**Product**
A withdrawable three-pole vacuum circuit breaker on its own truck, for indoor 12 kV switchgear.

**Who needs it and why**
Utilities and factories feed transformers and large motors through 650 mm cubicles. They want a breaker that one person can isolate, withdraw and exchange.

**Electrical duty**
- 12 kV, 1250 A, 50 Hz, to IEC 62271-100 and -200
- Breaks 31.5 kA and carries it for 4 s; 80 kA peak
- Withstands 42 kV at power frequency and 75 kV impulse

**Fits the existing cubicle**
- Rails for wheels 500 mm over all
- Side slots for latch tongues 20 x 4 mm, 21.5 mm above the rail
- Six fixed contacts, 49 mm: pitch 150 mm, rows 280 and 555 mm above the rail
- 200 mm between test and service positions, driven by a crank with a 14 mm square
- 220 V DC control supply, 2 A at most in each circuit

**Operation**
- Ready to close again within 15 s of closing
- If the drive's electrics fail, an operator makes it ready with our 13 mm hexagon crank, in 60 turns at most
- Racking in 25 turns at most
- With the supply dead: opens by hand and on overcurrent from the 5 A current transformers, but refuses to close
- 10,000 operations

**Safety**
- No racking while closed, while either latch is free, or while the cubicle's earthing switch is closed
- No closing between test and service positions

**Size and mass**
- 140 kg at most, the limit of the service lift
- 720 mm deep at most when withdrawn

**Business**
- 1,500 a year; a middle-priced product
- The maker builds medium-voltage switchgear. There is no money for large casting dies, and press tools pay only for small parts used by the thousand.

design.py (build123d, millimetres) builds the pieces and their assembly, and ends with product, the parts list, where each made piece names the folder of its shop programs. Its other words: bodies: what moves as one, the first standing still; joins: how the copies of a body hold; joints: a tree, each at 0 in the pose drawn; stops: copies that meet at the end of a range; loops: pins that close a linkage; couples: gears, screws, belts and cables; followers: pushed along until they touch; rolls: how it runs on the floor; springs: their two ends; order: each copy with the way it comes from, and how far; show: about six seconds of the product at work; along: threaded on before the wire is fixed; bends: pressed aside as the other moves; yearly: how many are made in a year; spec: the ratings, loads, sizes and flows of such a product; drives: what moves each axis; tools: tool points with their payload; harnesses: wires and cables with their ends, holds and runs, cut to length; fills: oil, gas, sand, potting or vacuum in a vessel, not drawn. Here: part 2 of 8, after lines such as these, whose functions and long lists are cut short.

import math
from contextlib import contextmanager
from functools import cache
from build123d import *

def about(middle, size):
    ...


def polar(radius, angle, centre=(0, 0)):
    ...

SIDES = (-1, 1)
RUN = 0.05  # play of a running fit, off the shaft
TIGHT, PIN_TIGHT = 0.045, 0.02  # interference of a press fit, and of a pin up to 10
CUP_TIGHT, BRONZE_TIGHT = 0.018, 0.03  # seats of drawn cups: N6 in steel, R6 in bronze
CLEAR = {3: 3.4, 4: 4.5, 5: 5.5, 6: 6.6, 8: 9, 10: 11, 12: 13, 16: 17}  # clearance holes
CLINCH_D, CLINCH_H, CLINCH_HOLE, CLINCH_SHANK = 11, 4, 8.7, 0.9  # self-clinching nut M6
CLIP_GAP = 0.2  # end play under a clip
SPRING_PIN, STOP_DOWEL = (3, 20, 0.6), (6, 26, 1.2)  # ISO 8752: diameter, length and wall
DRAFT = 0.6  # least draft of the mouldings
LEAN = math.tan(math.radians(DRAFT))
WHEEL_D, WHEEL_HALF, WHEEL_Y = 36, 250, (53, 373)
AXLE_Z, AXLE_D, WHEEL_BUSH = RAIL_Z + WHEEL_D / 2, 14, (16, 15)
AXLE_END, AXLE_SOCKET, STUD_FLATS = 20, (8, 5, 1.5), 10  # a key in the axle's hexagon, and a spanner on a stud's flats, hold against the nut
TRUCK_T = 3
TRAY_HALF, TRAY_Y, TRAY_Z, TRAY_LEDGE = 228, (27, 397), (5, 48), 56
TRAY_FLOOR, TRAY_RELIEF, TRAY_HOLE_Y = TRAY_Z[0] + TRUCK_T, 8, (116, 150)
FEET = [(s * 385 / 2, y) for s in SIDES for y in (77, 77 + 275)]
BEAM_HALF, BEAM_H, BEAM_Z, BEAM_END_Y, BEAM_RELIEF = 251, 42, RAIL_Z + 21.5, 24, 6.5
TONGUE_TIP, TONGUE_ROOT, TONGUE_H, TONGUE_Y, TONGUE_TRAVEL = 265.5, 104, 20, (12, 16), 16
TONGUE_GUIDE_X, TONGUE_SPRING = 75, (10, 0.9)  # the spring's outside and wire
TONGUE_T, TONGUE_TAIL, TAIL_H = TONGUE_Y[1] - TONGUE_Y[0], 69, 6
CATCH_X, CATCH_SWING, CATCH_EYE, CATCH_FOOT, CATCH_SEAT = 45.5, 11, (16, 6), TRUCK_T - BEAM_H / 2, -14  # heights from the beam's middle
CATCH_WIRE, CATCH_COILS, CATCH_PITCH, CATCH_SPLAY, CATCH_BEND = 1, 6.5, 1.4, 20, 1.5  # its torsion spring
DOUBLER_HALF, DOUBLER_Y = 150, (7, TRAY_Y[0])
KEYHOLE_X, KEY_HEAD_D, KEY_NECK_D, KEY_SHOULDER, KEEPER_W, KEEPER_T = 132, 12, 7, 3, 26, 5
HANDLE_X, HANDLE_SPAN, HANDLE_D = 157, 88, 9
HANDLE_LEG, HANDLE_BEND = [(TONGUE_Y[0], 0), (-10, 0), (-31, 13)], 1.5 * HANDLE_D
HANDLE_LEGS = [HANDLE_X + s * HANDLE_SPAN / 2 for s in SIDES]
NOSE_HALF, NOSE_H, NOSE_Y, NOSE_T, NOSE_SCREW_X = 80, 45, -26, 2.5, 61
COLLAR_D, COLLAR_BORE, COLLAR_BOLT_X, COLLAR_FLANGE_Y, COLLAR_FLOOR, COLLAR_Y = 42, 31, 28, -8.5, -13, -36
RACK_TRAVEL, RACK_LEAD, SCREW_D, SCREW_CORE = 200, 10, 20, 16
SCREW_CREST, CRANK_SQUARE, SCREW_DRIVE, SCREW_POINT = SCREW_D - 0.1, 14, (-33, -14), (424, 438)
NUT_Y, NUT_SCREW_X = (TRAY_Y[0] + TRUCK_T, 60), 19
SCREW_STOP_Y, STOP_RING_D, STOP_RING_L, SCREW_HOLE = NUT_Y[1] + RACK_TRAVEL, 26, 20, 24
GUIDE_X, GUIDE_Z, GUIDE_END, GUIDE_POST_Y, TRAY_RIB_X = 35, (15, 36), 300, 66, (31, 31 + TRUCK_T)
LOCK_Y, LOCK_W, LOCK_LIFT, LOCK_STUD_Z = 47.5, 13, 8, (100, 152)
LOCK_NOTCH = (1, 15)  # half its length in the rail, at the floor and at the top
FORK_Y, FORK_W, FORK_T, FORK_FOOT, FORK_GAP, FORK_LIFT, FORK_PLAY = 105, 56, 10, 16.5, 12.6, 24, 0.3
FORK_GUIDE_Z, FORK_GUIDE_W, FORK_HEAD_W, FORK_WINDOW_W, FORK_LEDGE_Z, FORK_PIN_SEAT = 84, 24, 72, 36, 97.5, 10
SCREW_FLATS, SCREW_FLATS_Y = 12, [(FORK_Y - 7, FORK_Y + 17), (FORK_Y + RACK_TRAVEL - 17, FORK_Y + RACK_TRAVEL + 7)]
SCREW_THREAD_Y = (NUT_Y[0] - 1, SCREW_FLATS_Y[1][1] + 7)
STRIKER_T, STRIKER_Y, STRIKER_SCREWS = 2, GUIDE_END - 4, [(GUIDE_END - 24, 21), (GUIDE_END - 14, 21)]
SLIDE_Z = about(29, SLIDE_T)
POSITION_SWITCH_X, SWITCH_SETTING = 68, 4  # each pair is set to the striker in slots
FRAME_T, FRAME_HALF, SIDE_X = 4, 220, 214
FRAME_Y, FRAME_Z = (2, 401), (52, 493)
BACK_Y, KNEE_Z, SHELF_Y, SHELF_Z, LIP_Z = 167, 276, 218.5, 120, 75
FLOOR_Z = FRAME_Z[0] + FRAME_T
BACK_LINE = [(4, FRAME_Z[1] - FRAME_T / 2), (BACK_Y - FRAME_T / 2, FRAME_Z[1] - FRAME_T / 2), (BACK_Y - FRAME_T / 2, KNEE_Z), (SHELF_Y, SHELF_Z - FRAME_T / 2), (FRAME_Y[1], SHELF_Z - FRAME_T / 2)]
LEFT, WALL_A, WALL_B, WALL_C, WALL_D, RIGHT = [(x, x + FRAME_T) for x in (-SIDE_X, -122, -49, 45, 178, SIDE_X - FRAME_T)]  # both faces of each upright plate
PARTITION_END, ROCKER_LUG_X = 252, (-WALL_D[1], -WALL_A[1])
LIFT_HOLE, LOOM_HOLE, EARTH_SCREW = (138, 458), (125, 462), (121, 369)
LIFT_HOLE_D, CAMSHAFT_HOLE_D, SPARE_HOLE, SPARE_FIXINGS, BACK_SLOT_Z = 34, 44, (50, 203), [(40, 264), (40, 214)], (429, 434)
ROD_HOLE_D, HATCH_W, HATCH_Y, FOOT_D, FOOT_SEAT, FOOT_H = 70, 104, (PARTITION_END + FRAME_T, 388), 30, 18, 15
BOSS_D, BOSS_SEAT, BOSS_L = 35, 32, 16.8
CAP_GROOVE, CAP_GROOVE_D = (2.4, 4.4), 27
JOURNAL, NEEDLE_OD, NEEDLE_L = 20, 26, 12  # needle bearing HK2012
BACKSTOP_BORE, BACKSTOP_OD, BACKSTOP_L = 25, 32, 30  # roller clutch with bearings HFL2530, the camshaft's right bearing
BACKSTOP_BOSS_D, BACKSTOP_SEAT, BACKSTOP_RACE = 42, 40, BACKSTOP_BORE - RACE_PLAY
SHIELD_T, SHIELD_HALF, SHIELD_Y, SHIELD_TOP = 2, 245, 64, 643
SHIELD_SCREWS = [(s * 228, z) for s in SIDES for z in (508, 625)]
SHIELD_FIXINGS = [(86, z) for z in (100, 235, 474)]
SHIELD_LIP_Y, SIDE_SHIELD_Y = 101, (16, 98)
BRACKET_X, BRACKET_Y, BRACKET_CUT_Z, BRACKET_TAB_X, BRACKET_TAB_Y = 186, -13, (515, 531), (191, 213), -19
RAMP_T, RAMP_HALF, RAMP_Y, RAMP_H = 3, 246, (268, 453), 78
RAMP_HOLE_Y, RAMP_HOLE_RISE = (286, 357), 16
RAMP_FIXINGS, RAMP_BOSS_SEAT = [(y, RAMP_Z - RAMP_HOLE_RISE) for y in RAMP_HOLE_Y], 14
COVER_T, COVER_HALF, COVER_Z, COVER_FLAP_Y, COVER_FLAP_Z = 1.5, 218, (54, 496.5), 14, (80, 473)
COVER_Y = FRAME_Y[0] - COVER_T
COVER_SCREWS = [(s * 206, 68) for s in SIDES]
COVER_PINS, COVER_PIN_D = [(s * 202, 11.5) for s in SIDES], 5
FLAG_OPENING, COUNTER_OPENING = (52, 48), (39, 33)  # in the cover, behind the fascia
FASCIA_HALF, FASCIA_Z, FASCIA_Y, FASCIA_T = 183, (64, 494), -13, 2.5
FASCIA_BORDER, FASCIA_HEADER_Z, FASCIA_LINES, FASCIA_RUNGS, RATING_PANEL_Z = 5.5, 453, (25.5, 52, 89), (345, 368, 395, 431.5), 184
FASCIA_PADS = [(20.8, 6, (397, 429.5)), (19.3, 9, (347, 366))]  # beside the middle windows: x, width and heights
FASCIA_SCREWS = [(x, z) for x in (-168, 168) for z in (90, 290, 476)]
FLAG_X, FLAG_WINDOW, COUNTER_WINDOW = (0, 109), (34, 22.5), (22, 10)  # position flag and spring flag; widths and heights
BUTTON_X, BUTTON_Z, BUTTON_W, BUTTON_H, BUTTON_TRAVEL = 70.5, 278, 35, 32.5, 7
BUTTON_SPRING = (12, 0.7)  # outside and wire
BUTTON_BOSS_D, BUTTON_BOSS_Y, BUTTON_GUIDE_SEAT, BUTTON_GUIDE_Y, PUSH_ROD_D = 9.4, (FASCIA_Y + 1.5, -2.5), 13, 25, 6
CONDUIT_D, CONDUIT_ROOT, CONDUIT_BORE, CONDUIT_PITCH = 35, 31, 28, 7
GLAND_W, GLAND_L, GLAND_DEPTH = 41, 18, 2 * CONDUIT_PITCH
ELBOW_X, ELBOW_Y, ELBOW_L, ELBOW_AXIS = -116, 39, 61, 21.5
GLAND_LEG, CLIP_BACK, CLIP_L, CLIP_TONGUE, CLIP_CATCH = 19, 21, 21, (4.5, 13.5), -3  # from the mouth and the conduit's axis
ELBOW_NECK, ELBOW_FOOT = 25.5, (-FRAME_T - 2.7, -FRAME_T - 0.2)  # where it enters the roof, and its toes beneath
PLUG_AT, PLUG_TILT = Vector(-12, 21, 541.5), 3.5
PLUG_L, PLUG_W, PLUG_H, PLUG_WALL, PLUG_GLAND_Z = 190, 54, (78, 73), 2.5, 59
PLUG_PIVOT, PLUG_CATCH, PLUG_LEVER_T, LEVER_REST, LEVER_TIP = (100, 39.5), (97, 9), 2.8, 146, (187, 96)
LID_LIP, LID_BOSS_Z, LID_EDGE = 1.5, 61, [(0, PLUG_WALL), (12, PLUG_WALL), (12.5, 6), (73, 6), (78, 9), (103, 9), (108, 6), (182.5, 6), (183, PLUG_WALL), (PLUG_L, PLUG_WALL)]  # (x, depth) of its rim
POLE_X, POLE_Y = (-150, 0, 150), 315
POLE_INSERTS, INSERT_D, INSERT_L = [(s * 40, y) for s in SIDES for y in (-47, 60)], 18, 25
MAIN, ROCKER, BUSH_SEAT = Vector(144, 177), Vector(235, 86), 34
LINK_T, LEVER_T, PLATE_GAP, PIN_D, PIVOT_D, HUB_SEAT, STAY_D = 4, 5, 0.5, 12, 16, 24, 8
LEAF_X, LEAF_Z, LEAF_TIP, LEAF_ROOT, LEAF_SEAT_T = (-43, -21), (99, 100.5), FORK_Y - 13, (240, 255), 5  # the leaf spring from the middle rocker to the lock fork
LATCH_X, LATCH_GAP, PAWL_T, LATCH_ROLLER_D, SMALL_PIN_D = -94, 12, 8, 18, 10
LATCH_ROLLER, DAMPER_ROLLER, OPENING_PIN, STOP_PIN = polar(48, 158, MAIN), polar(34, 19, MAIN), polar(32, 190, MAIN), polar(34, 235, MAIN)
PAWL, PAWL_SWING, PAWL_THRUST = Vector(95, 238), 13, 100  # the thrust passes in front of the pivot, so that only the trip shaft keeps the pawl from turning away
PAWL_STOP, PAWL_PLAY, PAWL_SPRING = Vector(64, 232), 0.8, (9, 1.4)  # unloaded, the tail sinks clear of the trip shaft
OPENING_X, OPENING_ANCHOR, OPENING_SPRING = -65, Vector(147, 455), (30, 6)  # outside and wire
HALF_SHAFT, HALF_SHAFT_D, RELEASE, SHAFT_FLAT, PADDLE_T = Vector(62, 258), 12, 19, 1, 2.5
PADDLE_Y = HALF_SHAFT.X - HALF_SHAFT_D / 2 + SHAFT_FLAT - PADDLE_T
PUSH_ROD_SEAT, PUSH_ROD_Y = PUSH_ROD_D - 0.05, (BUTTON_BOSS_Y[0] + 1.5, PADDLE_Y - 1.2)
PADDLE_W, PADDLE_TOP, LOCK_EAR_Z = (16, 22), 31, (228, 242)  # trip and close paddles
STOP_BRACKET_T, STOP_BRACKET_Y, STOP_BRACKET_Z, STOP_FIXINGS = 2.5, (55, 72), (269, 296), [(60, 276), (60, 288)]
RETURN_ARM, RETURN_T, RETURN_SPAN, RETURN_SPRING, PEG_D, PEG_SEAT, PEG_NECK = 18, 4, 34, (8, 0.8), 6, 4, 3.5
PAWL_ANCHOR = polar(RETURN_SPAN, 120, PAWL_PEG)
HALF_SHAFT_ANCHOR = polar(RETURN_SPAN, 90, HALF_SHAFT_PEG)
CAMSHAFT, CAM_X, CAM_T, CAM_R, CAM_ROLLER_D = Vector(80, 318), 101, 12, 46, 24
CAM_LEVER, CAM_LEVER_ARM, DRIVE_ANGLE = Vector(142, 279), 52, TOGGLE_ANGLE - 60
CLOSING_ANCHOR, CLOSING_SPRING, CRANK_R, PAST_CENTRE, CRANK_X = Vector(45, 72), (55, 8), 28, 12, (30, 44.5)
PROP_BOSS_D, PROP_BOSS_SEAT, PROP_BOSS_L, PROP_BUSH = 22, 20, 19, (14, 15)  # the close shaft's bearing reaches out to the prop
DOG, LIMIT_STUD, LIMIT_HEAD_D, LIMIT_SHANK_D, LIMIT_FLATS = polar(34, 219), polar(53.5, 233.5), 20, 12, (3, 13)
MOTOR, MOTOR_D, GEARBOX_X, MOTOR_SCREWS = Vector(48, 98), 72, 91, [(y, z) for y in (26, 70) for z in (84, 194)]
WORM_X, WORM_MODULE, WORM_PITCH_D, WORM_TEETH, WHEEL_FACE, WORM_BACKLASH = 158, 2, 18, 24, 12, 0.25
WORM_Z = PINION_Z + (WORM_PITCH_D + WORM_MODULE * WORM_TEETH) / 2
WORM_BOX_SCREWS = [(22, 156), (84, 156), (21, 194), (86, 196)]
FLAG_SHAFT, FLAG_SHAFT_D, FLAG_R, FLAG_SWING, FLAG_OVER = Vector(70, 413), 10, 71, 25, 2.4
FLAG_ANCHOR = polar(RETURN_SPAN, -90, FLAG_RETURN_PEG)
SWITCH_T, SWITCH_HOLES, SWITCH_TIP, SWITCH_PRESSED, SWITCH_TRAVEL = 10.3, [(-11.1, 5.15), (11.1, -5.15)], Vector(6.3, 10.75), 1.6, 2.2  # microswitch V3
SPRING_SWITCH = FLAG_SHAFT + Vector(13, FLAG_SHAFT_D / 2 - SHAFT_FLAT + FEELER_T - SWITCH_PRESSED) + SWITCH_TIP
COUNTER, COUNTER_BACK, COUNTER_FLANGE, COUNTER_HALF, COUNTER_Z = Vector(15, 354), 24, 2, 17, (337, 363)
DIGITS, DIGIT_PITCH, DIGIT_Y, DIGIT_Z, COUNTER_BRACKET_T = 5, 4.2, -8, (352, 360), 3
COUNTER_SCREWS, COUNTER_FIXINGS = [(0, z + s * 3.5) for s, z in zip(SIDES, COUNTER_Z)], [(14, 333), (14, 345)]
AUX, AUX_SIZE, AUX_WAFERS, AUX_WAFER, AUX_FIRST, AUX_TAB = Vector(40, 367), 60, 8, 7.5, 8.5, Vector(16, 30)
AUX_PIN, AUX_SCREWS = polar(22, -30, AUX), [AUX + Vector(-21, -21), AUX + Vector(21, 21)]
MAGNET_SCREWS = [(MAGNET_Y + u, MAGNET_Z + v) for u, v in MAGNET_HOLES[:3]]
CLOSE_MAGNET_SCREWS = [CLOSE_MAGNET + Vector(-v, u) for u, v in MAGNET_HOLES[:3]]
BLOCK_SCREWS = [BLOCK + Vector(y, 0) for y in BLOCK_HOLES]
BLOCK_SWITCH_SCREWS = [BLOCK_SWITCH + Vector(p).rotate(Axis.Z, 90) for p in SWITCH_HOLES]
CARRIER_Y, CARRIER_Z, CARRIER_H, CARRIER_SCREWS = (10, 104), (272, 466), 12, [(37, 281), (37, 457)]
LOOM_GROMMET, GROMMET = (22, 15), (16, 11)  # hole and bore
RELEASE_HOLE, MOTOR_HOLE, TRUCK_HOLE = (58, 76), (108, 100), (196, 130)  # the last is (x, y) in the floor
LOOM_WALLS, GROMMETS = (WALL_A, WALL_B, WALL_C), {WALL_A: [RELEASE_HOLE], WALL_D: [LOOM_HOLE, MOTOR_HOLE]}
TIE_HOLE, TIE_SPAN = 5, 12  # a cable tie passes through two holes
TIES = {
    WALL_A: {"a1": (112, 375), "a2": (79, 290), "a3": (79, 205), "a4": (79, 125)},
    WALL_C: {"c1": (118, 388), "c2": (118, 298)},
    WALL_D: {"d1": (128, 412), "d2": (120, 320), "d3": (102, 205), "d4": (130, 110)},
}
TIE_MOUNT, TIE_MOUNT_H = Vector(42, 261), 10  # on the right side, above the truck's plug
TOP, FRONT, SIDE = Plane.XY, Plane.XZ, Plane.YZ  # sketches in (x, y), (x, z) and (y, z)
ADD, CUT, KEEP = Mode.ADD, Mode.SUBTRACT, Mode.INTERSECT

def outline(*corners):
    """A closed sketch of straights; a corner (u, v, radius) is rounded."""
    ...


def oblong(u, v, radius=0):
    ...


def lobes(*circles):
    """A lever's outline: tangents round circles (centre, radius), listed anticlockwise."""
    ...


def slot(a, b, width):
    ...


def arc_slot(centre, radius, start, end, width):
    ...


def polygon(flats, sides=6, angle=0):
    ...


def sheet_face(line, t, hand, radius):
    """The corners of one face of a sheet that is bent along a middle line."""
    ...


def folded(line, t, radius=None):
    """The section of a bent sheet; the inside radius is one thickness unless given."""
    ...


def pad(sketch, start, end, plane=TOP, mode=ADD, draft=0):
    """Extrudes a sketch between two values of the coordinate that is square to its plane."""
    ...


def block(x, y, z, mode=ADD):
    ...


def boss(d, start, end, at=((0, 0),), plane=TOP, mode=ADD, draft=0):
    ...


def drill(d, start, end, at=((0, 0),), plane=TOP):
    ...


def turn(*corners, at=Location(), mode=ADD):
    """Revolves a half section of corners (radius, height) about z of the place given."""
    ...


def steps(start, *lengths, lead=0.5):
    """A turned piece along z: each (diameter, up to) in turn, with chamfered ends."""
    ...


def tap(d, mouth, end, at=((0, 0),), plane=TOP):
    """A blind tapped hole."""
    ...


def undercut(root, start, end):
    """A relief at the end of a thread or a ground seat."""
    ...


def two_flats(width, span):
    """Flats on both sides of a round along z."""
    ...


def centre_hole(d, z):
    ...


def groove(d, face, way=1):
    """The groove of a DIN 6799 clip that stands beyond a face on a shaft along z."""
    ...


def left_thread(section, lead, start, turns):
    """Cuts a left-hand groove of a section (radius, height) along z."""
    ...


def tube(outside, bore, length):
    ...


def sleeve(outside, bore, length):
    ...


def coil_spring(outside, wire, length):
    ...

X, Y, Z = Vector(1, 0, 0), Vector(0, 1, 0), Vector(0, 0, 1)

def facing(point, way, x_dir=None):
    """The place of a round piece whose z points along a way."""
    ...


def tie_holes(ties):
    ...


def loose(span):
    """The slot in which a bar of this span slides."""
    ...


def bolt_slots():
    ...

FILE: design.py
def make_wheel():
    tread, width, bore, floor = WHEEL_D / 2, WHEEL_HALF - TRAY_HALF, WHEEL_BUSH[0] / 2, WHEEL_BUSH[1] + 0.3
    with BuildPart() as wheel:
        turn((bore, 0.3), (11, 0.3), (11, 2), (AXLE_Z, 2, 1), (AXLE_Z, 7, 1), (tread, 7, 1), (tread, width - 2), (tread - 2, width), (14.5, width), (14, width - 0.5), (14, floor), (bore, floor))
    return wheel.part


def make_wheel_bush():
    return tube(WHEEL_BUSH[0], AXLE_D, WHEEL_BUSH[1])


def make_axle():
    key, depth, room = AXLE_SOCKET
    with BuildPart() as axle:
        steps(-14, (10, 0), (AXLE_D - RUN, WHEEL_BUSH[1] + 0.6), (22, AXLE_END))
        undercut(8, -TRUCK_T + 0.4, 0)
        pad(polygon(key), AXLE_END - depth, AXLE_END, mode=CUT)
        drill(key - 0.2, AXLE_END - depth - room, AXLE_END)  # room for the broach's chips
    return axle.part


def make_beam():
    m, depth = TRUCK_T / 2, TRAY_Y[0]
    x, z = BEAM_HALF - m, BEAM_H / 2 - m
    with BuildPart() as beam:
        pad(folded([(depth, -z), (m, -z), (m, z), (depth, z)], TRUCK_T), BEAM_RELIEF - BEAM_HALF, BEAM_HALF - BEAM_RELIEF, SIDE)
        pad(folded([(-x, BEAM_END_Y), (-x, m), (x, m), (x, BEAM_END_Y)], TRUCK_T), *about(0, BEAM_H - 2 * BEAM_RELIEF))
        block((-BEAM_HALF, BEAM_HALF), loose(TONGUE_Y), loose(about(0, TONGUE_H)), CUT)
        for s in SIDES:
            for leg in HANDLE_LEGS:
                pad(slot((s * (leg - 0.5), 0), (s * (leg + 0.5 - TONGUE_TRAVEL), 0), HANDLE_D + 1), 0, TRUCK_T, FRONT, CUT)
        drill(SCREW_D, 0, TRUCK_T, plane=FRONT)
        drill(CLINCH_HOLE, 0, TRUCK_T, [(s * COLLAR_BOLT_X, 0) for s in SIDES], FRONT)
        drill(4, 0, TRUCK_T, [(NOSE_SCREW_X, 0)], FRONT)
    return beam.part


def make_beam_doubler():  # with one inside each flange, the beam bears 5 kN of the screw's thrust
    with BuildPart() as doubler:
        pad(oblong((-DOUBLER_HALF, DOUBLER_HALF), DOUBLER_Y), CATCH_FOOT, CATCH_SEAT)
        drill(6, CATCH_FOOT, CATCH_SEAT, [(CATCH_X, sum(TONGUE_Y) / 2)])
    return doubler.part


def make_nose():
    m, reach = NOSE_T / 2, NOSE_Y
    z = NOSE_H / 2 - m
    with BuildPart() as nose:
        pad(folded([(reach, -z), (-m, -z), (-m, z), (reach, z)], NOSE_T), -NOSE_HALF, NOSE_HALF, SIDE)
        for s in SIDES:
            pad(outline((s * NOSE_HALF, -6), (s * NOSE_HALF, reach), (s * 54, reach)), -25, 25, mode=CUT)
            block((-14, 14), (reach, 0), (s * 16.5, s * 25), CUT)  # room for the collar
        drill(SCREW_D + 0.2, -NOSE_T, 0, plane=FRONT)
        drill(CLEAR[6], -NOSE_T, 0, [(s * COLLAR_BOLT_X, 0) for s in SIDES], FRONT)
        drill(CLEAR[4], -NOSE_T, 0, [(NOSE_SCREW_X, 0)], FRONT)
    return nose.part


def make_collar():  # takes the racking crank's socket of 28, and the screw's thrust
    r, face = COLLAR_D / 2, COLLAR_FLANGE_Y
    with BuildPart() as flange:
        turn((0, face - 2), (r, face - 2), (r, face, 0.8), (COLLAR_D, face), (COLLAR_D, -NOSE_T), (0, -NOSE_T), at=facing(Vector(), Y, Z))
        pad(outline((-40, -5), (-26, -17.5), (26, -17.5), (40, -5), (40, 5), (26, 17.5), (-26, 17.5), (-40, 5)), COLLAR_Y, 0, FRONT, KEEP)
    with BuildPart() as collar:
        boss(COLLAR_D, COLLAR_Y, -NOSE_T, plane=FRONT)
        drill(COLLAR_BORE, COLLAR_Y, COLLAR_FLOOR, plane=FRONT)
        chamfer(collar.edges().group_by(Axis.Y)[0], 1)
        fillet(collar.faces().filter_by(Axis.Y).sort_by(Axis.Y)[1].edges(), 1)
        add(flange.part)
        drill(SCREW_D, COLLAR_Y, 0, plane=FRONT)
        drill(29, -NOSE_T - 5.2, 0, plane=FRONT)
        drill(CLEAR[6], COLLAR_FLANGE_Y, 0, [(s * COLLAR_BOLT_X, 0) for s in SIDES], FRONT)
    return collar.part


def lead_screw_blank():
    with BuildPart() as blank:
        steps(SCREW_DRIVE[0], (SCREW_D - RUN, -NOSE_T - 5.1), (28, -NOSE_T - 0.1), (SCREW_CREST, 14), (SCREW_CORE - 0.2, SCREW_THREAD_Y[0]), (SCREW_CREST, SCREW_THREAD_Y[1]), (SCREW_CORE - 0.2, SCREW_POINT[0]))
        turn((0, SCREW_POINT[0]), (SCREW_CORE / 2 - 0.6, SCREW_POINT[0]), (3.5, SCREW_POINT[1]), (0, SCREW_POINT[1]))
        centre_hole(5, SCREW_DRIVE[0])
    return blank.part


def make_lead_screw():  # square thread 20 x 10, left-hand; square 14 for the crank, and hardened flats on the full thread for the lock fork at both ends of the travel
    root, quarter, blank = SCREW_CORE / 2, RACK_LEAD / 4, lead_screw_blank()
    with BuildPart() as screw:
        add(blank)
        pad(polygon(30, 4) - polygon(CRANK_SQUARE, 4), *SCREW_DRIVE, mode=CUT)
        drill(STOP_DOWEL[0], -SCREW_D, SCREW_D, [(0, SCREW_STOP_Y + STOP_RING_L / 2)], FRONT)
        left_thread([(root, -quarter), (root + 3, -quarter), (root + 3, quarter), (root, quarter)], RACK_LEAD, NUT_Y[0] - RACK_LEAD, SCREW_THREAD_Y[1] // RACK_LEAD + 1)
        for span in SCREW_FLATS_Y:
            two_flats(SCREW_FLATS, span)
    return screw.part


def make_stop_ring():  # meets the nut in service position
    with BuildPart() as ring:
        add(sleeve(STOP_RING_D, SCREW_D, STOP_RING_L))
        drill(STOP_DOWEL[0], -STOP_RING_D, STOP_RING_D, [(0, STOP_RING_L / 2)], FRONT)
    return ring.part


def make_lead_nut():
    length, flank = NUT_Y[1] - NUT_Y[0], RACK_LEAD / 4 + 0.1
    with BuildPart() as nut:
        pad(oblong((-27, 27), (-14, 14), 2), 0, length)
        tap(6, 0, 16, [(s * NUT_SCREW_X, 0) for s in SIDES])
        drill(SCREW_CORE + 0.4, 0, length)
        left_thread([(SCREW_CORE / 2 - 1, -flank), (SCREW_D / 2, -flank), (SCREW_D / 2, flank), (SCREW_CORE / 2 - 1, flank)], RACK_LEAD, -RACK_LEAD / 2, 4)
    return nut.part


def make_guide_rail():  # its back lifts the interlock bar between test and service position
    (low, high), dip, service = GUIDE_Z, GUIDE_Z[1] - LOCK_LIFT, LOCK_Y + RACK_TRAVEL
    floor, mouth = LOCK_NOTCH
    notches = [(y + u, z) for y in (service, LOCK_Y) for u, z in ((mouth, high), (floor, dip), (-floor, dip), (-mouth, high))]
    with BuildPart() as rail:
        pad(outline((TRUCK_T, low), (GUIDE_END, low, 3), (GUIDE_END, high, 3), *notches, (TRUCK_T, high)), 0, TRUCK_T)
        drill(3, 0, TRUCK_T, STRIKER_SCREWS)
        bolt_slots()
    return rail.part


def make_striker():  # presses a pair of position switches at each end of the travel
    m = STRIKER_T / 2
    with BuildPart() as striker:
        pad(folded([(m, GUIDE_END - 30), (m, STRIKER_Y + m), (POSITION_SWITCH_X - GUIDE_X + 3, STRIKER_Y + m)], STRIKER_T), TRAY_FLOOR + 1, SLIDE_Z[0] - 1)
        drill(CLEAR[3], 0, STRIKER_T, STRIKER_SCREWS, SIDE)
    return striker.part


def make_tongue():  # 20 x 4, for the slot in the cubicle's wall
    h = TONGUE_H / 2
    half = [(TONGUE_TAIL, TAIL_H / 2), (TONGUE_ROOT, TAIL_H / 2), (TONGUE_ROOT, h), (TONGUE_TIP - 3, h), (TONGUE_TIP, h - 3)]
    with BuildPart() as tongue:
        pad(outline(*[(x, -z) for x, z in half], *half[::-1]), *TONGUE_Y, FRONT)
        drill(CLEAR[5], *TONGUE_Y, [(x, 0) for x in HANDLE_LEGS], FRONT)
        drill(KEY_HEAD_D + 1, *TONGUE_Y, [(KEYHOLE_X, 0)], FRONT)  # keyhole
        pad(slot((KEYHOLE_X, 0), (KEYHOLE_X + TONGUE_TRAVEL, 0), KEY_NECK_D + 1), *TONGUE_Y, FRONT, CUT)
    return tongue.part


def make_key_stud():  # ties the tray to the beam, and so stops the crank, unless the tongue is fully out and its keyhole frees the head
    head, neck = KEY_HEAD_D / 2, KEY_NECK_D / 2
    near, far = [TRAY_Y[0] - y for y in (TONGUE_Y[1] + 1, TONGUE_Y[0] - 1)]
    with BuildPart() as stud:
        steps(-12, (8, 0), (KEY_HEAD_D, near))
        turn((0, near), (neck, near), (neck, far), (head, far), (head, far + 3), (head - 2, far + 6), (0, far + 6))
        undercut(6.4, -TRUCK_T + 0.4, 0)
        two_flats(STUD_FLATS, (KEY_SHOULDER, near))
    return stud.part


def make_tongue_keeper():  # backs the tongue against the key stud's pull
    with BuildPart() as keeper:
        pad(oblong(about(0, KEEPER_W), (CATCH_SEAT, -CATCH_SEAT)), 0, KEEPER_T)
        drill(KEY_HEAD_D + 2, 0, KEEPER_T)
    return keeper.part


def make_tongue_guide():
    with BuildPart() as guide:
        pad(oblong((TRUCK_T, BEAM_END_Y), (-14, 14)), 0, TRUCK_T)
        block(loose(TONGUE_Y), loose(about(0, TAIL_H)), (0, TRUCK_T), CUT)
    return guide.part


def make_tongue_spring():
    return coil_spring(*TONGUE_SPRING, TONGUE_ROOT - TONGUE_GUIDE_X)


def make_tongue_catch():  # the tray holds it open; once the truck leaves test position it swings into the way of the tongue's tail
    half, tail, tray = TONGUE_T / 2, TONGUE_TAIL - CATCH_X - PLATE_GAP, TRAY_Y[0] - sum(TONGUE_Y) / 2
    hub, mouth = tail - TONGUE_TRAVEL, half + PLATE_GAP
    beak = [Vector(p).rotate(Axis.Z, -CATCH_SWING) for p in ((tail + 3, -half - 3), (tail + 3, -half), (tail, -half), (tail, half))]
    with BuildPart() as catch:
        pad(outline((0.5 - hub, -hub, 6), *beak, (hub, -mouth), (hub, mouth), (tail, mouth, 1), (tail, tray, 4), (hub, tray, 4), (0.5 - hub, 3, 5)), -half, half)
        drill(6, -half, half)
        drill(2 * CATCH_WIRE, -half, half, [Vector(CATCH_EYE) - Y * (CATCH_WIRE / 2)])
    return catch.part


def make_catch_stud():
    half = TONGUE_T / 2
    with BuildPart() as stud:
        steps(CATCH_FOOT + CLIP_GAP, (6 + PIN_TIGHT, CATCH_SEAT), (10, -half - 0.1), (6 - RUN, half + 3))
        groove(6, half)
    return stud.part


CATCH_COIL_R, CATCH_WOUND = CATCH_EYE[1], 360 * CATCH_COILS - CATCH_SPLAY
CATCH_COIL_START = polar(CATCH_COIL_R, 270 - CATCH_SPLAY) + Z * (CATCH_SEAT + CATCH_WIRE / 2)
CATCH_LEG = (sum(TONGUE_Y) / 2 - TRUCK_T - CATCH_WIRE / 2 + CATCH_COIL_START.Y) / math.sin(math.radians(CATCH_SPLAY))
CATCH_RISE = CATCH_PITCH * CATCH_WOUND / 360


def make_catch_spring():
    low, high, r = CATCH_COIL_START.Z, CATCH_COIL_START.Z + CATCH_RISE, CATCH_WIRE / 2
    with BuildLine() as straight:
        Line(CATCH_COIL_START, polar(CATCH_LEG, -CATCH_SPLAY, CATCH_COIL_START))
    with BuildLine() as hooked:
        FilletPolyline((0, CATCH_COIL_R, high), (*CATCH_EYE, high), (*CATCH_EYE, TONGUE_T / 2), radius=CATCH_BEND)
    with BuildPart() as spring:
        for leg in (straight.wire(), hooked.wire()):
            with BuildSketch(Plane(leg @ 0, z_dir=leg % 0)):
                Circle(r)
            sweep(path=leg)
        turn(*[(CATCH_COIL_R + u * 1.05 * r, z) for u, z in ((-1, low - r), (1, low - r), (1, high + r), (-1, high + r))])
    return spring.part


def make_handle():
    x = HANDLE_SPAN / 2
    with BuildPart() as handle:
        with BuildLine() as path:
            FilletPolyline(*[(-x, y, z) for y, z in HANDLE_LEG], *[(x, y, z) for y, z in HANDLE_LEG[::-1]], radius=HANDLE_BEND)
        with BuildSketch(Plane((-x, TONGUE_Y[0], 0), z_dir=-Y)):
            Circle(HANDLE_D / 2)
        sweep(path=path.wire())
        tap(5, TONGUE_Y[0], TONGUE_Y[0] - 11, [(-x, 0), (x, 0)], FRONT)
    return handle.part


# ---------------------------------------------------------------- frame


def make_frame_back():
    shelf = (SHELF_Z - FRAME_T, SHELF_Z)
    with BuildPart() as back:
        pad(folded(BACK_LINE, FRAME_T), -FRAME_HALF, FRAME_HALF, SIDE)
        block((ELBOW_X + ELBOW_NECK - 0.1, ELBOW_X + ELBOW_L + 0.1), (0, ELBOW_Y + GLAND_W / 2 + 0.1), (FRAME_Z[1] - FRAME_T, FRAME_Z[1]), CUT)
        drill(COVER_PIN_D, FRAME_Z[1] - FRAME_T, FRAME_Z[1], COVER_PINS)
        drill(CLEAR[10], FRAME_Z[1] - FRAME_T, FRAME_Z[1], [(OPENING_X, OPENING_ANCHOR.X)])
        drill(ROD_HOLE_D, *shelf, [(x, POLE_Y) for x in POLE_X])
        drill(CLEAR[10], *shelf, [(x + u, POLE_Y + v) for x in POLE_X for u, v in POLE_INSERTS])
        pad(slot(*[(POLE_X[0], z) for z in BACK_SLOT_Z], 12), BACK_Y - FRAME_T, BACK_Y, FRONT, CUT)
    return back.part


def fork_slot(heights):
    block(about(0, FORK_W + 2 * FORK_PLAY), about(FORK_Y, FORK_T + 2 * FORK_PLAY), heights, CUT)


def make_frame_floor():
    m, floor = FRAME_T / 2, (FRAME_Z[0], FLOOR_Z)
    front, rear, z = FRAME_Y[0] + m, FRAME_Y[1] - m, FRAME_Z[0] + m
    with BuildPart() as pan:
        pad(folded([(front, LIP_Z), (front, z), (rear, z), (rear, SHELF_Z - FRAME_T)], FRAME_T), -FRAME_HALF, FRAME_HALF, SIDE)
        drill(5, 0, 10, COVER_SCREWS, FRONT)
        block((-10, 1), (0, 10), (LIP_Z - 6, LIP_Z), CUT)
        drill(FOOT_SEAT + 0.2, *floor, FEET)
        for x in POLE_X:  # way to the pole bolts and rod nuts
            pad(oblong(about(x, HATCH_W), HATCH_Y, 8), *floor, mode=CUT)
        pad(oblong((GUIDE_X - 12, GUIDE_X + 7), about(LOCK_Y, LOCK_W + 2 * FORK_PLAY), 3), *floor, mode=CUT)  # guides the interlock bar close to its tip
        fork_slot(floor)
        pad(oblong(LEAF_X, (LEAF_ROOT[0], POLE_Y), 4), *floor, mode=CUT)  # way to the leaf spring's screws
        drill(CLEAR[10], *floor, [(LATCH_X, DAMPER_ROLLER.X)])
        drill(LOOM_GROMMET[0], *floor, [TRUCK_HOLE])
    return pan.part


def upright(end):
    """A side plate or partition: it fills the frame's section as far back as end."""
    front, inside = FRAME_Y[0] + FRAME_T, sheet_face(BACK_LINE, FRAME_T, -1, FRAME_T)[1:-1]
    pad(outline((front, FLOOR_Z, FRAME_T + 1), (end, FLOOR_Z, FRAME_T + 1), (end, SHELF_Z - FRAME_T), *inside[::-1], (front, FRAME_Z[1] - FRAME_T)), 0, FRAME_T)


def pierce(d, *points):
    drill(d, 0, FRAME_T, points)


def peg_slot(shaft, start, end):
    """Its ends stop the peg of a return lever."""
    pad(arc_slot(shaft, RETURN_ARM, start + 0.6, end - 0.6, PEG_D + 0.4), 0, FRAME_T, mode=CUT)


def side_plate():
    upright(FRAME_Y[1] - FRAME_T)
    pierce(LIFT_HOLE_D, LIFT_HOLE)
    pierce(CAMSHAFT_HOLE_D, CAMSHAFT)
    pierce(BOSS_SEAT, MAIN)
    pierce(PIVOT_D + 1, ROCKER)
    pierce(RAMP_BOSS_SEAT, *RAMP_FIXINGS)
    pierce(CLINCH_HOLE, *SHIELD_FIXINGS)


def make_left_side():
    with BuildPart() as plate:
        side_plate()
        pierce(HALF_SHAFT_D, HALF_SHAFT, SPARE_HOLE)
        pierce(CLEAR[4], *MAGNET_SCREWS, *CARRIER_SCREWS, *SPARE_FIXINGS)
        pierce(5, EARTH_SCREW)
    return plate.part


def make_right_side():
    with BuildPart() as plate:
        side_plate()
        pierce(PIVOT_D + 1, CAM_LEVER, FLAG_SHAFT)
        pierce(CLEAR[4], TIE_MOUNT)
    return plate.part


def partition(wall):
    upright(PARTITION_END)
    pierce(BUSH_SEAT, MAIN)
    pierce(PIVOT_D, ROCKER)
    if wall in LOOM_WALLS:
        pierce(LOOM_GROMMET[0], LOOM_HOLE)
    if wall in GROMMETS:
        pierce(GROMMET[0], *GROMMETS[wall])
    if wall in TIES:
        pierce(TIE_HOLE, *tie_holes(TIES[wall]))


def make_switch_partition():
    with BuildPart() as plate:
        partition(WALL_A)
        pierce(HALF_SHAFT_D, HALF_SHAFT)
        pierce(PIN_D, PAWL)
        pierce(SMALL_PIN_D, PAWL_STOP, STOP_PIN)
        pierce(PEG_SEAT, PAWL_ANCHOR)
        pierce(CLEAR[4], *MAGNET_SCREWS)
        pierce(CLEAR[5], *AUX_SCREWS)
        pad(slot((0, AUX.Y), AUX, 10), 0, FRAME_T, mode=CUT)
    return plate.part


def make_trip_partition():
    with BuildPart() as plate:
        partition(WALL_B)
        pierce(HALF_SHAFT_D, HALF_SHAFT)
        pierce(PIN_D, PAWL)
        pierce(SMALL_PIN_D, PAWL_STOP, STOP_PIN)
        pierce(FLAG_SHAFT_D, FLAG_SHAFT)
        pierce(PEG_SEAT, HALF_SHAFT_ANCHOR)
        pierce(CLEAR[4], *MAGNET_SCREWS)
        pierce(4, *STOP_FIXINGS)
        peg_slot(HALF_SHAFT, -RELEASE - 2, 0)
        pad(oblong((0, AUX.X + AUX_SIZE / 2 + 2), about(AUX.Y, AUX_SIZE + 4), 3), 0, FRAME_T, mode=CUT)
    return plate.part

def make_motor_partition():
    with BuildPart() as plate:
        partition(WALL_C)
        pierce(BOSS_SEAT, CAMSHAFT)
        pierce(PIVOT_D, CAM_LEVER)
        pierce(HALF_SHAFT_D, HALF_SHAFT)
        pierce(FLAG_SHAFT_D, FLAG_SHAFT)
        pierce(CLEAR[6], *MOTOR_SCREWS)
        pierce(6, *[(LOCK_Y, z) for z in LOCK_STUD_Z])
        pierce(CLEAR[4], *CLOSE_MAGNET_SCREWS)
        pierce(CLEAR[3], *BLOCK_SCREWS)
        pierce(3, *BLOCK_SWITCH_SCREWS)
        pierce(4, *COUNTER_FIXINGS)
        pad(oblong((PADDLE_Y - 12, PADDLE_Y + 5), (LOCK_EAR_Z[0] - 2, LOCK_EAR_Z[1] + 5), 2), 0, FRAME_T, mode=CUT)
    return plate.part


def make_worm_partition():
    with BuildPart() as plate:
        partition(WALL_D)
        pierce(BACKSTOP_SEAT, CAMSHAFT)
        pierce(PIVOT_D, CAM_LEVER)
        pierce(PROP_BOSS_SEAT, HALF_SHAFT)
        pierce(FLAG_SHAFT_D, FLAG_SHAFT)
        pierce(CLEAR[6], *WORM_BOX_SCREWS)
        pierce(8, CAMSHAFT + LIMIT_STUD)
        pierce(PEG_SEAT, HALF_SHAFT_ANCHOR, FLAG_ANCHOR)
        pierce(3, *[SPRING_SWITCH - Vector(p) for p in SWITCH_HOLES])
        peg_slot(HALF_SHAFT, -RELEASE, 6)  # at rest the peg stands free, and its spring holds the prop's heel on the limit stud
        peg_slot(FLAG_SHAFT, -FLAG_SWING, FLAG_OVER)
    return plate.part


def make_rocker_lug():
    with BuildPart() as lug:
        pad(oblong(about(ROCKER.X, 32), (FLOOR_Z, SHELF_Z - FRAME_T)), 0, FRAME_T)
        pierce(PIVOT_D, ROCKER)
    return lug.part


def make_shelf_rib():  # ties shelf and floor between the poles, against the forces of a short circuit
    front, rear, shelf = HATCH_Y[0], FRAME_Y[1] - FRAME_T, SHELF_Z - FRAME_T
    with BuildPart() as rib:
        pad(outline((front, FLOOR_Z), (rear, FLOOR_Z, FRAME_T + 1), (rear, shelf), (front, shelf)), *about(0, FRAME_T))
    return rib.part


def make_fork_guide():
    sheet = about(0, FRAME_T)
    with BuildPart() as guide:
        pad(oblong((FORK_W / 2 - 5, WALL_C[0]), about(FORK_Y, FORK_GUIDE_W)), *sheet)
        fork_slot(sheet)
    return guide.part


def make_ramp_boss():
    length = FRAME_HALF - RIGHT[0]
    with BuildPart() as stud:
        steps(0, (RAMP_BOSS_SEAT - 0.1, FRAME_T), (18, length))
        drill(8, 0, length)
    return stud.part


def make_anchor_lug():
    y, z = CLOSING_ANCHOR.X, CLOSING_ANCHOR.Y
    with BuildPart() as lug:
        pad(outline((y - 20, FLOOR_Z), (y + 20, FLOOR_Z), (y + 12, z + 14, 8), (y - 12, z + 14, 8)), 0, FRAME_T)
        pierce(PIN_D, CLOSING_ANCHOR)
    return lug.part


def boss_blank(stock=0):
    seat, r = BOSS_SEAT / 2 - 0.05, BOSS_D / 2
    with BuildPart() as blank:
        turn((0, 0), (seat - 0.5, 0), (seat, 0.5), (seat, FRAME_T), (r, FRAME_T), (r, BOSS_L - 0.5), (r - 0.5 - stock, BOSS_L + stock), (0, BOSS_L + stock))
        drill(NEEDLE_OD - CUP_TIGHT - 2 * stock, 0, BOSS_L + stock)
    return blank.part


def make_bearing_boss():  # bored and faced in line with the others, once the frame is welded
    blank = boss_blank()
    with BuildPart() as housing:
        add(blank)
        drill(CAP_GROOVE_D, *CAP_GROOVE)
    return housing.part


def stepped_boss(d, seat, bore, shoulder, length):
    """A boss that stands through its partition, from its inner face."""
    with BuildPart() as housing:
        steps(0, (d, shoulder), (seat - 0.1, length))
        drill(bore, 0, length)
    return housing.part


def backstop_boss_blank(stock=0):
    return stepped_boss(BACKSTOP_BOSS_D, BACKSTOP_SEAT, BACKSTOP_OD - CUP_TIGHT - 2 * stock, BOSS_L - FRAME_T, BACKSTOP_L)


def make_backstop_boss():  # bored in line with the camshaft's other boss, once the frame is welded
    return backstop_boss_blank()


def prop_boss_blank(stock=0):
    return stepped_boss(PROP_BOSS_D, PROP_BOSS_SEAT, PROP_BUSH[0] - 2 * stock, PROP_BOSS_L - FRAME_T, PROP_BOSS_L)


def make_prop_boss():  # bored in line with the close shaft's other bearing, once the frame is welded
    return prop_boss_blank()


def make_foot():
    with BuildPart() as foot:
        steps(0, (FOOT_D, FRAME_Z[0] - TRAY_Z[1]), (FOOT_SEAT, FOOT_H))
        drill(12, 0, FOOT_H)
    return foot.part


def make_shaft_cap():  # its slit, barbed skirt snaps into the boss's groove
    bore, catch, tip = (NEEDLE_OD - CUP_TIGHT) / 2, -CAP_GROOVE[0] - 0.1, -CAP_GROOVE[1]
    with BuildPart() as cap:
        turn((0, 0), (bore - 1.4, 0), (bore - 1.3, tip), (bore - 0.4, tip), (bore + 0.35, catch - 0.2), (bore - 0.1, catch), (bore - 0.1, 0), (25, 0.15), (24.9, 1.1, 0.7), (16, 2, 40), (0, 2))
        for slit in PolarLocations(bore, 2, 90):
            pad(slit * oblong((-2, 2), (-1, 1)), -0.3, tip, mode=CUT, draft=-1)
    return cap.part


# ---------------------------------------------------------------- shields, ramps and cover


def make_top_shield():
    m = SHIELD_T / 2
    with BuildPart() as shield:
        pad(folded([(SHIELD_Y + m, FRAME_Z[1] + 0.5), (SHIELD_Y + m, SHIELD_TOP - m), (SHIELD_LIP_Y, SHIELD_TOP - m)], SHIELD_T), -SHIELD_HALF, SHIELD_HALF, SIDE)
        drill(CLEAR[6], SHIELD_Y, SHIELD_Y + SHIELD_T, SHIELD_SCREWS, FRONT)
    return shield.part


def make_right_shield():
    m, low, high = SHIELD_T / 2, FLOOR_Z + 1, SHIELD_TOP - 7
    edge = SHIELD_HALF - 5
    with BuildPart() as shield:
        pad(folded([(SIDE_X + m, SIDE_SHIELD_Y[1]), (SIDE_X + m, SHIELD_Y - m), (SHIELD_HALF - m, SHIELD_Y - m), (SHIELD_HALF - m, SIDE_SHIELD_Y[0])], SHIELD_T), low, high)
        block((SIDE_X, FRAME_HALF + 0.5), (0, 100), (FRAME_Z[1] - 7, high), CUT)
        pad(outline((edge - 10, low), (SHIELD_HALF, low), (SHIELD_HALF, 86), (edge, 86), (edge, low + 10)), 0, SHIELD_Y, FRONT, CUT)
        drill(CLEAR[6], SHIELD_Y - SHIELD_T, SHIELD_Y, SHIELD_SCREWS[2:], FRONT)
        drill(CLEAR[6], SIDE_X, SIDE_X + SHIELD_T, SHIELD_FIXINGS, SIDE)
    return shield.part


def make_left_shield():
    right = make_right_shield()
    with BuildPart() as shield:
        mirror(right, Plane.YZ)
    return shield.part


def make_lock_bracket():  # its tab works the cubicle's plug lock
    m = SHIELD_T / 2
    x, y, low, front = BRACKET_X + m, SHIELD_Y - SHIELD_T - m, FRAME_Z[1] + 5, BRACKET_Y
    with BuildPart() as bracket:
        pad(folded([(SHIELD_HALF - 5, y), (x, y), (x, front)], SHIELD_T), low, SHIELD_TOP - 4)
        pad(folded([(x, SHIELD_TOP - 12), (x, SHIELD_TOP), (BRACKET_TAB_X[1], SHIELD_TOP)], SHIELD_T), front, y - 4, FRONT)
        pad(folded([(0, SHIELD_TOP), (BRACKET_TAB_Y, SHIELD_TOP), (BRACKET_TAB_Y, SHIELD_TOP + 10)], SHIELD_T), *BRACKET_TAB_X, SIDE)
        fillet(bracket.edges().filter_by(Axis.Y).group_by(Axis.Z)[-1], 5)
        pad(outline((front, low), (y - 6, low), (y - 6, BRACKET_CUT_Z[0]), (front + 15, BRACKET_CUT_Z[0]), (front, BRACKET_CUT_Z[1])), BRACKET_X, BRACKET_X + SHIELD_T, SIDE, CUT)
        drill(CLEAR[6], y - m, y + m, SHIELD_SCREWS[2:], FRONT)
    return bracket.part


def make_ramp():  # opens the cubicle's shutters
    m, width = RAMP_T / 2, RAMP_HALF - FRAME_HALF
    z, (front, rear) = RAMP_H / 2 - m, RAMP_Y
    with BuildPart() as ramp:
        pad(folded([(width, -z), (m, -z), (m, z), (width, z)], RAMP_T), front, rear - 9, FRONT)
        for s in SIDES:
            pad(folded([(rear - 20, s * z), (rear - m, s * z), (rear - m, s * (z + 16))], RAMP_T), 2 * RAMP_T, width, SIDE)
        tips = ramp.edges().filter_by(Axis.Y).group_by(Axis.Z)
        chamfer(tips[0] + tips[-1], 4.5)
        drill(CLEAR[8], 0, RAMP_T, [(y, s * RAMP_HOLE_RISE) for y in RAMP_HOLE_Y for s in SIDES], SIDE)
    return ramp.part


def make_cover():
    m, (low, high) = COVER_T / 2, COVER_Z
    x, y, sheet = COVER_HALF - m, COVER_Y + m, (COVER_Y, FRAME_Y[0])
    with BuildPart() as cover:
        pad(folded([(y, low), (y, high - m), (ELBOW_Y - GLAND_W / 2 - 0.1, high - m)], COVER_T), -COVER_HALF, COVER_HALF, SIDE)
        pad(oblong((ELBOW_X - 2, ELBOW_X + ELBOW_NECK - 2), about(ELBOW_Y, GLAND_W + 5), 1), high - COVER_T, high, mode=CUT)  # clears the conduit clip
        for s in SIDES:
            block((s * (COVER_HALF - 4), s * COVER_HALF), sheet, (COVER_FLAP_Z[0] - COVER_T, COVER_FLAP_Z[1] + COVER_T), CUT)  # bend relief
        pad(folded([(-x, COVER_FLAP_Y), (-x, y), (x, y), (x, COVER_FLAP_Y)], COVER_T), *COVER_FLAP_Z)
        for x in FLAG_X:
            pad(oblong(*map(about, (x, FLAG_SHAFT.Y), FLAG_OPENING), 2), *sheet, FRONT, CUT)
        pad(oblong(*map(about, (0, sum(COUNTER_Z) / 2), COUNTER_OPENING), 2), *sheet, FRONT, CUT)
        drill(COVER_PIN_D + 0.6, high - COVER_T, high, COVER_PINS)
        drill(BUTTON_GUIDE_SEAT + 0.1, *sheet, [(s * BUTTON_X, BUTTON_Z) for s in SIDES], FRONT)
        drill(24, *sheet, [(WORM_X, WORM_Z)], FRONT)
        drill(CLEAR[6], *sheet, COVER_SCREWS, FRONT)
        drill(4, *sheet, FASCIA_SCREWS, FRONT)
    return cover.part


def make_cover_pin():  # the cover's top lip hooks over it
    lip = COVER_Z[1] - FRAME_Z[1]
    with BuildPart() as pin:
        steps(-FRAME_T, (COVER_PIN_D + PIN_TIGHT, 0), (10, lip - COVER_T), (COVER_PIN_D, lip), lead=0.3)
    return pin.part


def make_button_guide():
    with BuildPart() as guide:
        steps(COVER_Y, (BUTTON_GUIDE_SEAT, FRAME_Y[0]), (15, BUTTON_GUIDE_Y), lead=0.3)
        drill(PUSH_ROD_D + 0.2, COVER_Y, BUTTON_GUIDE_Y)
        drill(10, COVER_Y, BUTTON_BOSS_Y[1] + BUTTON_TRAVEL + PLATE_GAP)
    return guide.part


def make_fascia():
    inside, wide, deep = FASCIA_Y + FASCIA_T, 1.4, 1.1
    half, low, high = FASCIA_HALF - FASCIA_BORDER, FASCIA_Z[0] + FASCIA_BORDER, FASCIA_Z[1] - FASCIA_BORDER
    funnel = facing((WORM_X, 0, WORM_Z), Y)
    with BuildPart() as fascia:
        pad(oblong((-FASCIA_HALF, FASCIA_HALF), FASCIA_Z, 3), COVER_Y, FASCIA_Y, FRONT, draft=2)
        fillet(fascia.edges().group_by(Axis.Y)[0], 1.5)
        pad(oblong(about(0, 2 * (FASCIA_HALF - FASCIA_T)), (FASCIA_Z[0] + FASCIA_T, FASCIA_Z[1] - FASCIA_T)), COVER_Y, inside, FRONT, CUT, draft=2)
        # grooves round the panels
        over_buttons = [((s * FASCIA_LINES[1], s * FASCIA_LINES[2]), (BUTTON_Z + BUTTON_H / 2 + 2,)) for s in SIDES]
        for span, heights in (((-half, half), (low, FASCIA_HEADER_Z, high)), ((-FASCIA_LINES[0], FASCIA_LINES[0]), FASCIA_RUNGS), ((-half, -FASCIA_LINES[2]), (RATING_PANEL_Z,)), *over_buttons):
            for z in heights:
                pad(outline((FASCIA_Y, z - wide), (FASCIA_Y + deep, z), (FASCIA_Y, z + wide)), *span, SIDE, CUT)
        for x in [s * u for s in SIDES for u in (half, *FASCIA_LINES)]:
            pad(outline((x - wide, FASCIA_Y), (x + wide, FASCIA_Y), (x, FASCIA_Y + deep)), low, high if abs(x) == half else FASCIA_HEADER_Z, mode=CUT)
        for s in SIDES:
            for x, width, heights in FASCIA_PADS:
                pad(oblong(about(s * x, width), heights), FASCIA_Y, FASCIA_Y - 0.8, FRONT, draft=45)
        for x in FLAG_X:
            pad(oblong(*map(about, (x, FLAG_SHAFT.Y), FLAG_WINDOW)), inside, FASCIA_Y, FRONT, CUT, draft=-5)
        pad(oblong(*[about(middle, size + 2 * FASCIA_T) for middle, size in zip((0, sum(DIGIT_Z) / 2), COUNTER_WINDOW)]), FASCIA_Y, inside, FRONT, CUT, draft=45)
        for s in SIDES:  # wells that guide the buttons
            pad(oblong(about(s * BUTTON_X, BUTTON_W + 6.4), about(BUTTON_Z, BUTTON_H + 6.4)), inside, COVER_Y, FRONT, draft=0.5)
            pad(oblong(about(s * BUTTON_X, BUTTON_W + 3), about(BUTTON_Z, BUTTON_H + 3)), COVER_Y, inside, FRONT, CUT, draft=0.5)
            pad(oblong(about(s * BUTTON_X, BUTTON_W + 0.6), about(BUTTON_Z, BUTTON_H + 0.6)), inside, FASCIA_Y, FRONT, CUT)
        turn((0, inside), (15.5, inside), (13, COVER_Y), (0, COVER_Y), at=funnel)
        turn((0, FASCIA_Y), (14, FASCIA_Y), (11, COVER_Y), (0, COVER_Y), at=funnel, mode=CUT)
        boss(7.5, inside, COVER_Y, FASCIA_SCREWS, FRONT, draft=1)
        drill(2.8, inside, COVER_Y, FASCIA_SCREWS, FRONT)
    return fascia.part


def button_blank():
    face, shoulder, rim = FASCIA_Y - 0.5, FASCIA_Y + FASCIA_T, COVER_Y - BUTTON_TRAVEL
    with BuildPart() as button:
        pad(oblong(about(0, BUTTON_W), about(0, BUTTON_H), 1), shoulder, face, FRONT, draft=2)
        pad(oblong(about(0, BUTTON_W + 2.4), about(0, BUTTON_H + 2.4), 1), shoulder, rim, FRONT, draft=1)
        pad(oblong(about(0, BUTTON_W - 3), about(0, BUTTON_H - 3)), rim, BUTTON_BOSS_Y[0], FRONT, CUT, draft=2)
        boss(BUTTON_BOSS_D, *BUTTON_BOSS_Y, plane=FRONT, draft=1)
        boss(PUSH_ROD_SEAT - 0.4, BUTTON_BOSS_Y[1], PUSH_ROD_Y[0], plane=FRONT, mode=CUT, draft=1)
    return button.part


def make_button():
    with BuildPart() as button:
        add(button_blank())
        drill(PUSH_ROD_SEAT, BUTTON_BOSS_Y[1], PUSH_ROD_Y[0], plane=FRONT)
    return button.part


def make_push_rod():  # its knurled end is pressed into a button, its tip turns a paddle
    with BuildPart() as rod:
        steps(PUSH_ROD_Y[0], (PUSH_ROD_D, PUSH_ROD_Y[1]), lead=1.5)
    return rod.part


def make_button_spring():
    return coil_spring(*BUTTON_SPRING, COVER_Y - FASCIA_Y - 1.5)


# ---------------------------------------------------------------- control lead
ELBOW = Pos(ELBOW_X, ELBOW_Y, FRAME_Z[1])
PLUG = Pos(PLUG_AT) * Rot(0, PLUG_TILT, 0)
ELBOW_GLAND, PLUG_GLAND = Pos(0, 0, ELBOW_AXIS) * Rot(180, 0, 0), Pos(-GLAND_L, 0, PLUG_GLAND_Z)


def trough(at, d, start, end):
    """A conduit's bed along x, open toward z of the place given."""
    with BuildPart() as bed:
        pad(lobes(((0, 0), d / 2), ((0, 50), d / 2 + 50 * LEAN)), start, end, SIDE)
    return at * bed.part


def elbow_form(wall):
    half, high = GLAND_W / 2 - wall, 2 * ELBOW_AXIS - wall
    with BuildPart() as form:
        pad(oblong((wall, ELBOW_L - wall), (-half, half)), ELBOW_FOOT[0], high, draft=DRAFT)
        fillet(form.edges().group_by(Axis.Z)[-1].sort_by(Axis.X)[-1], 18 - wall)
        fillet([e for e in form.edges() if abs(e.center().Y) > half - 1 and e.center().X > 5 and e.center().Z > 1], 12 - wall)
    return form.part


def roof_z(x):
    return PLUG_H[0] + (PLUG_H[1] - PLUG_H[0]) * x / PLUG_L


def hood_top(wall):
    """What lies over the hood's roof, or over its underside, seen from the front."""
    return outline((-60, PLUG_H[0] - wall), (0, PLUG_H[0] - wall), (2 * PLUG_L, roof_z(2 * PLUG_L) - wall), (2 * PLUG_L, 150), (-60, 150))


def hood_room():
    with BuildPart() as inside:
        pad(oblong((PLUG_WALL, PLUG_L - PLUG_WALL), about(0, PLUG_W - 2 * PLUG_WALL), 1.5), 0, PLUG_H[0], draft=DRAFT)
        pad(hood_top(PLUG_WALL), -PLUG_W, PLUG_W, FRONT, CUT)
    return inside.part


def hood_mouth():
    return trough(PLUG_GLAND, CONDUIT_D + 0.3, -1, GLAND_L - 0.5) + trough(PLUG_GLAND, CONDUIT_BORE, 0, CLIP_L + 0.4)


def lever_span(wall):
    """The lever's cheeks stand closer toward its grip."""
    low, high = [PLUG_W / 2 + LID_LIP + 0.2 + wall + LEAN * (PLUG_H[0] - z) for z in (-60, 140)]
    with BuildPart() as span:
        pad(outline((-low, -60), (low, -60), (high, 140), (-high, 140)), 0, 2 * PLUG_L, SIDE)
    return span.part


def lever_room():
    rest = roof_z(LEVER_REST)
    with BuildPart() as inside:
        pad(outline((0, -60), (230, -60), (230, 97), (154.5, 90.5, 9), (LEVER_REST + 3, rest), (0, rest)), -PLUG_W, PLUG_W, FRONT)
        add(lever_span(0), mode=KEEP)
    return inside.part


def gland_latches(at):
    """Rails and windows for the tongues of a conduit clip."""
    side = Plane(at * SIDE.location)
    for s in SIDES:
        rail = outline(*[(s * (GLAND_W / 2 + y), z) for y, z in ((-1.9, -8), (1.7, CLIP_CATCH), (1.7, GLAND_LEG), (-1.9, GLAND_LEG))])
        for start in (CLIP_TONGUE[0] - 3.2, CLIP_TONGUE[1] + 0.2):
            extrude(side.offset(start) * rail, 3, dir=X)
        extrude(side.offset(CLIP_TONGUE[0] - 0.2) * oblong((s * 16, s * 23), (CLIP_CATCH - 3.2, CLIP_CATCH)), CLIP_TONGUE[1] - CLIP_TONGUE[0] + 0.4, dir=X, mode=CUT)


def make_elbow():
    with BuildPart() as elbow:
        add(elbow_form(0))
        add(elbow_form(PLUG_WALL), mode=CUT)
        add(trough(ELBOW_GLAND, CONDUIT_D + 0.3, -1, 4), mode=CUT)
        pad(outline((-1, -10), (ELBOW_NECK - 4, -10), (ELBOW_NECK - 4, ELBOW_FOOT[1]), (ELBOW_NECK, ELBOW_FOOT[1]), (ELBOW_NECK, ELBOW_AXIS - GLAND_LEG), (-1, ELBOW_AXIS - GLAND_LEG)), -GLAND_W, GLAND_W, FRONT, CUT)
        for z in (ELBOW_FOOT, (0, 2)):  # lips on the roof's edge
            block((ELBOW_L - 1, ELBOW_L + 2.5), (-8, 8), z)
        gland_latches(ELBOW_GLAND)
    return elbow.part
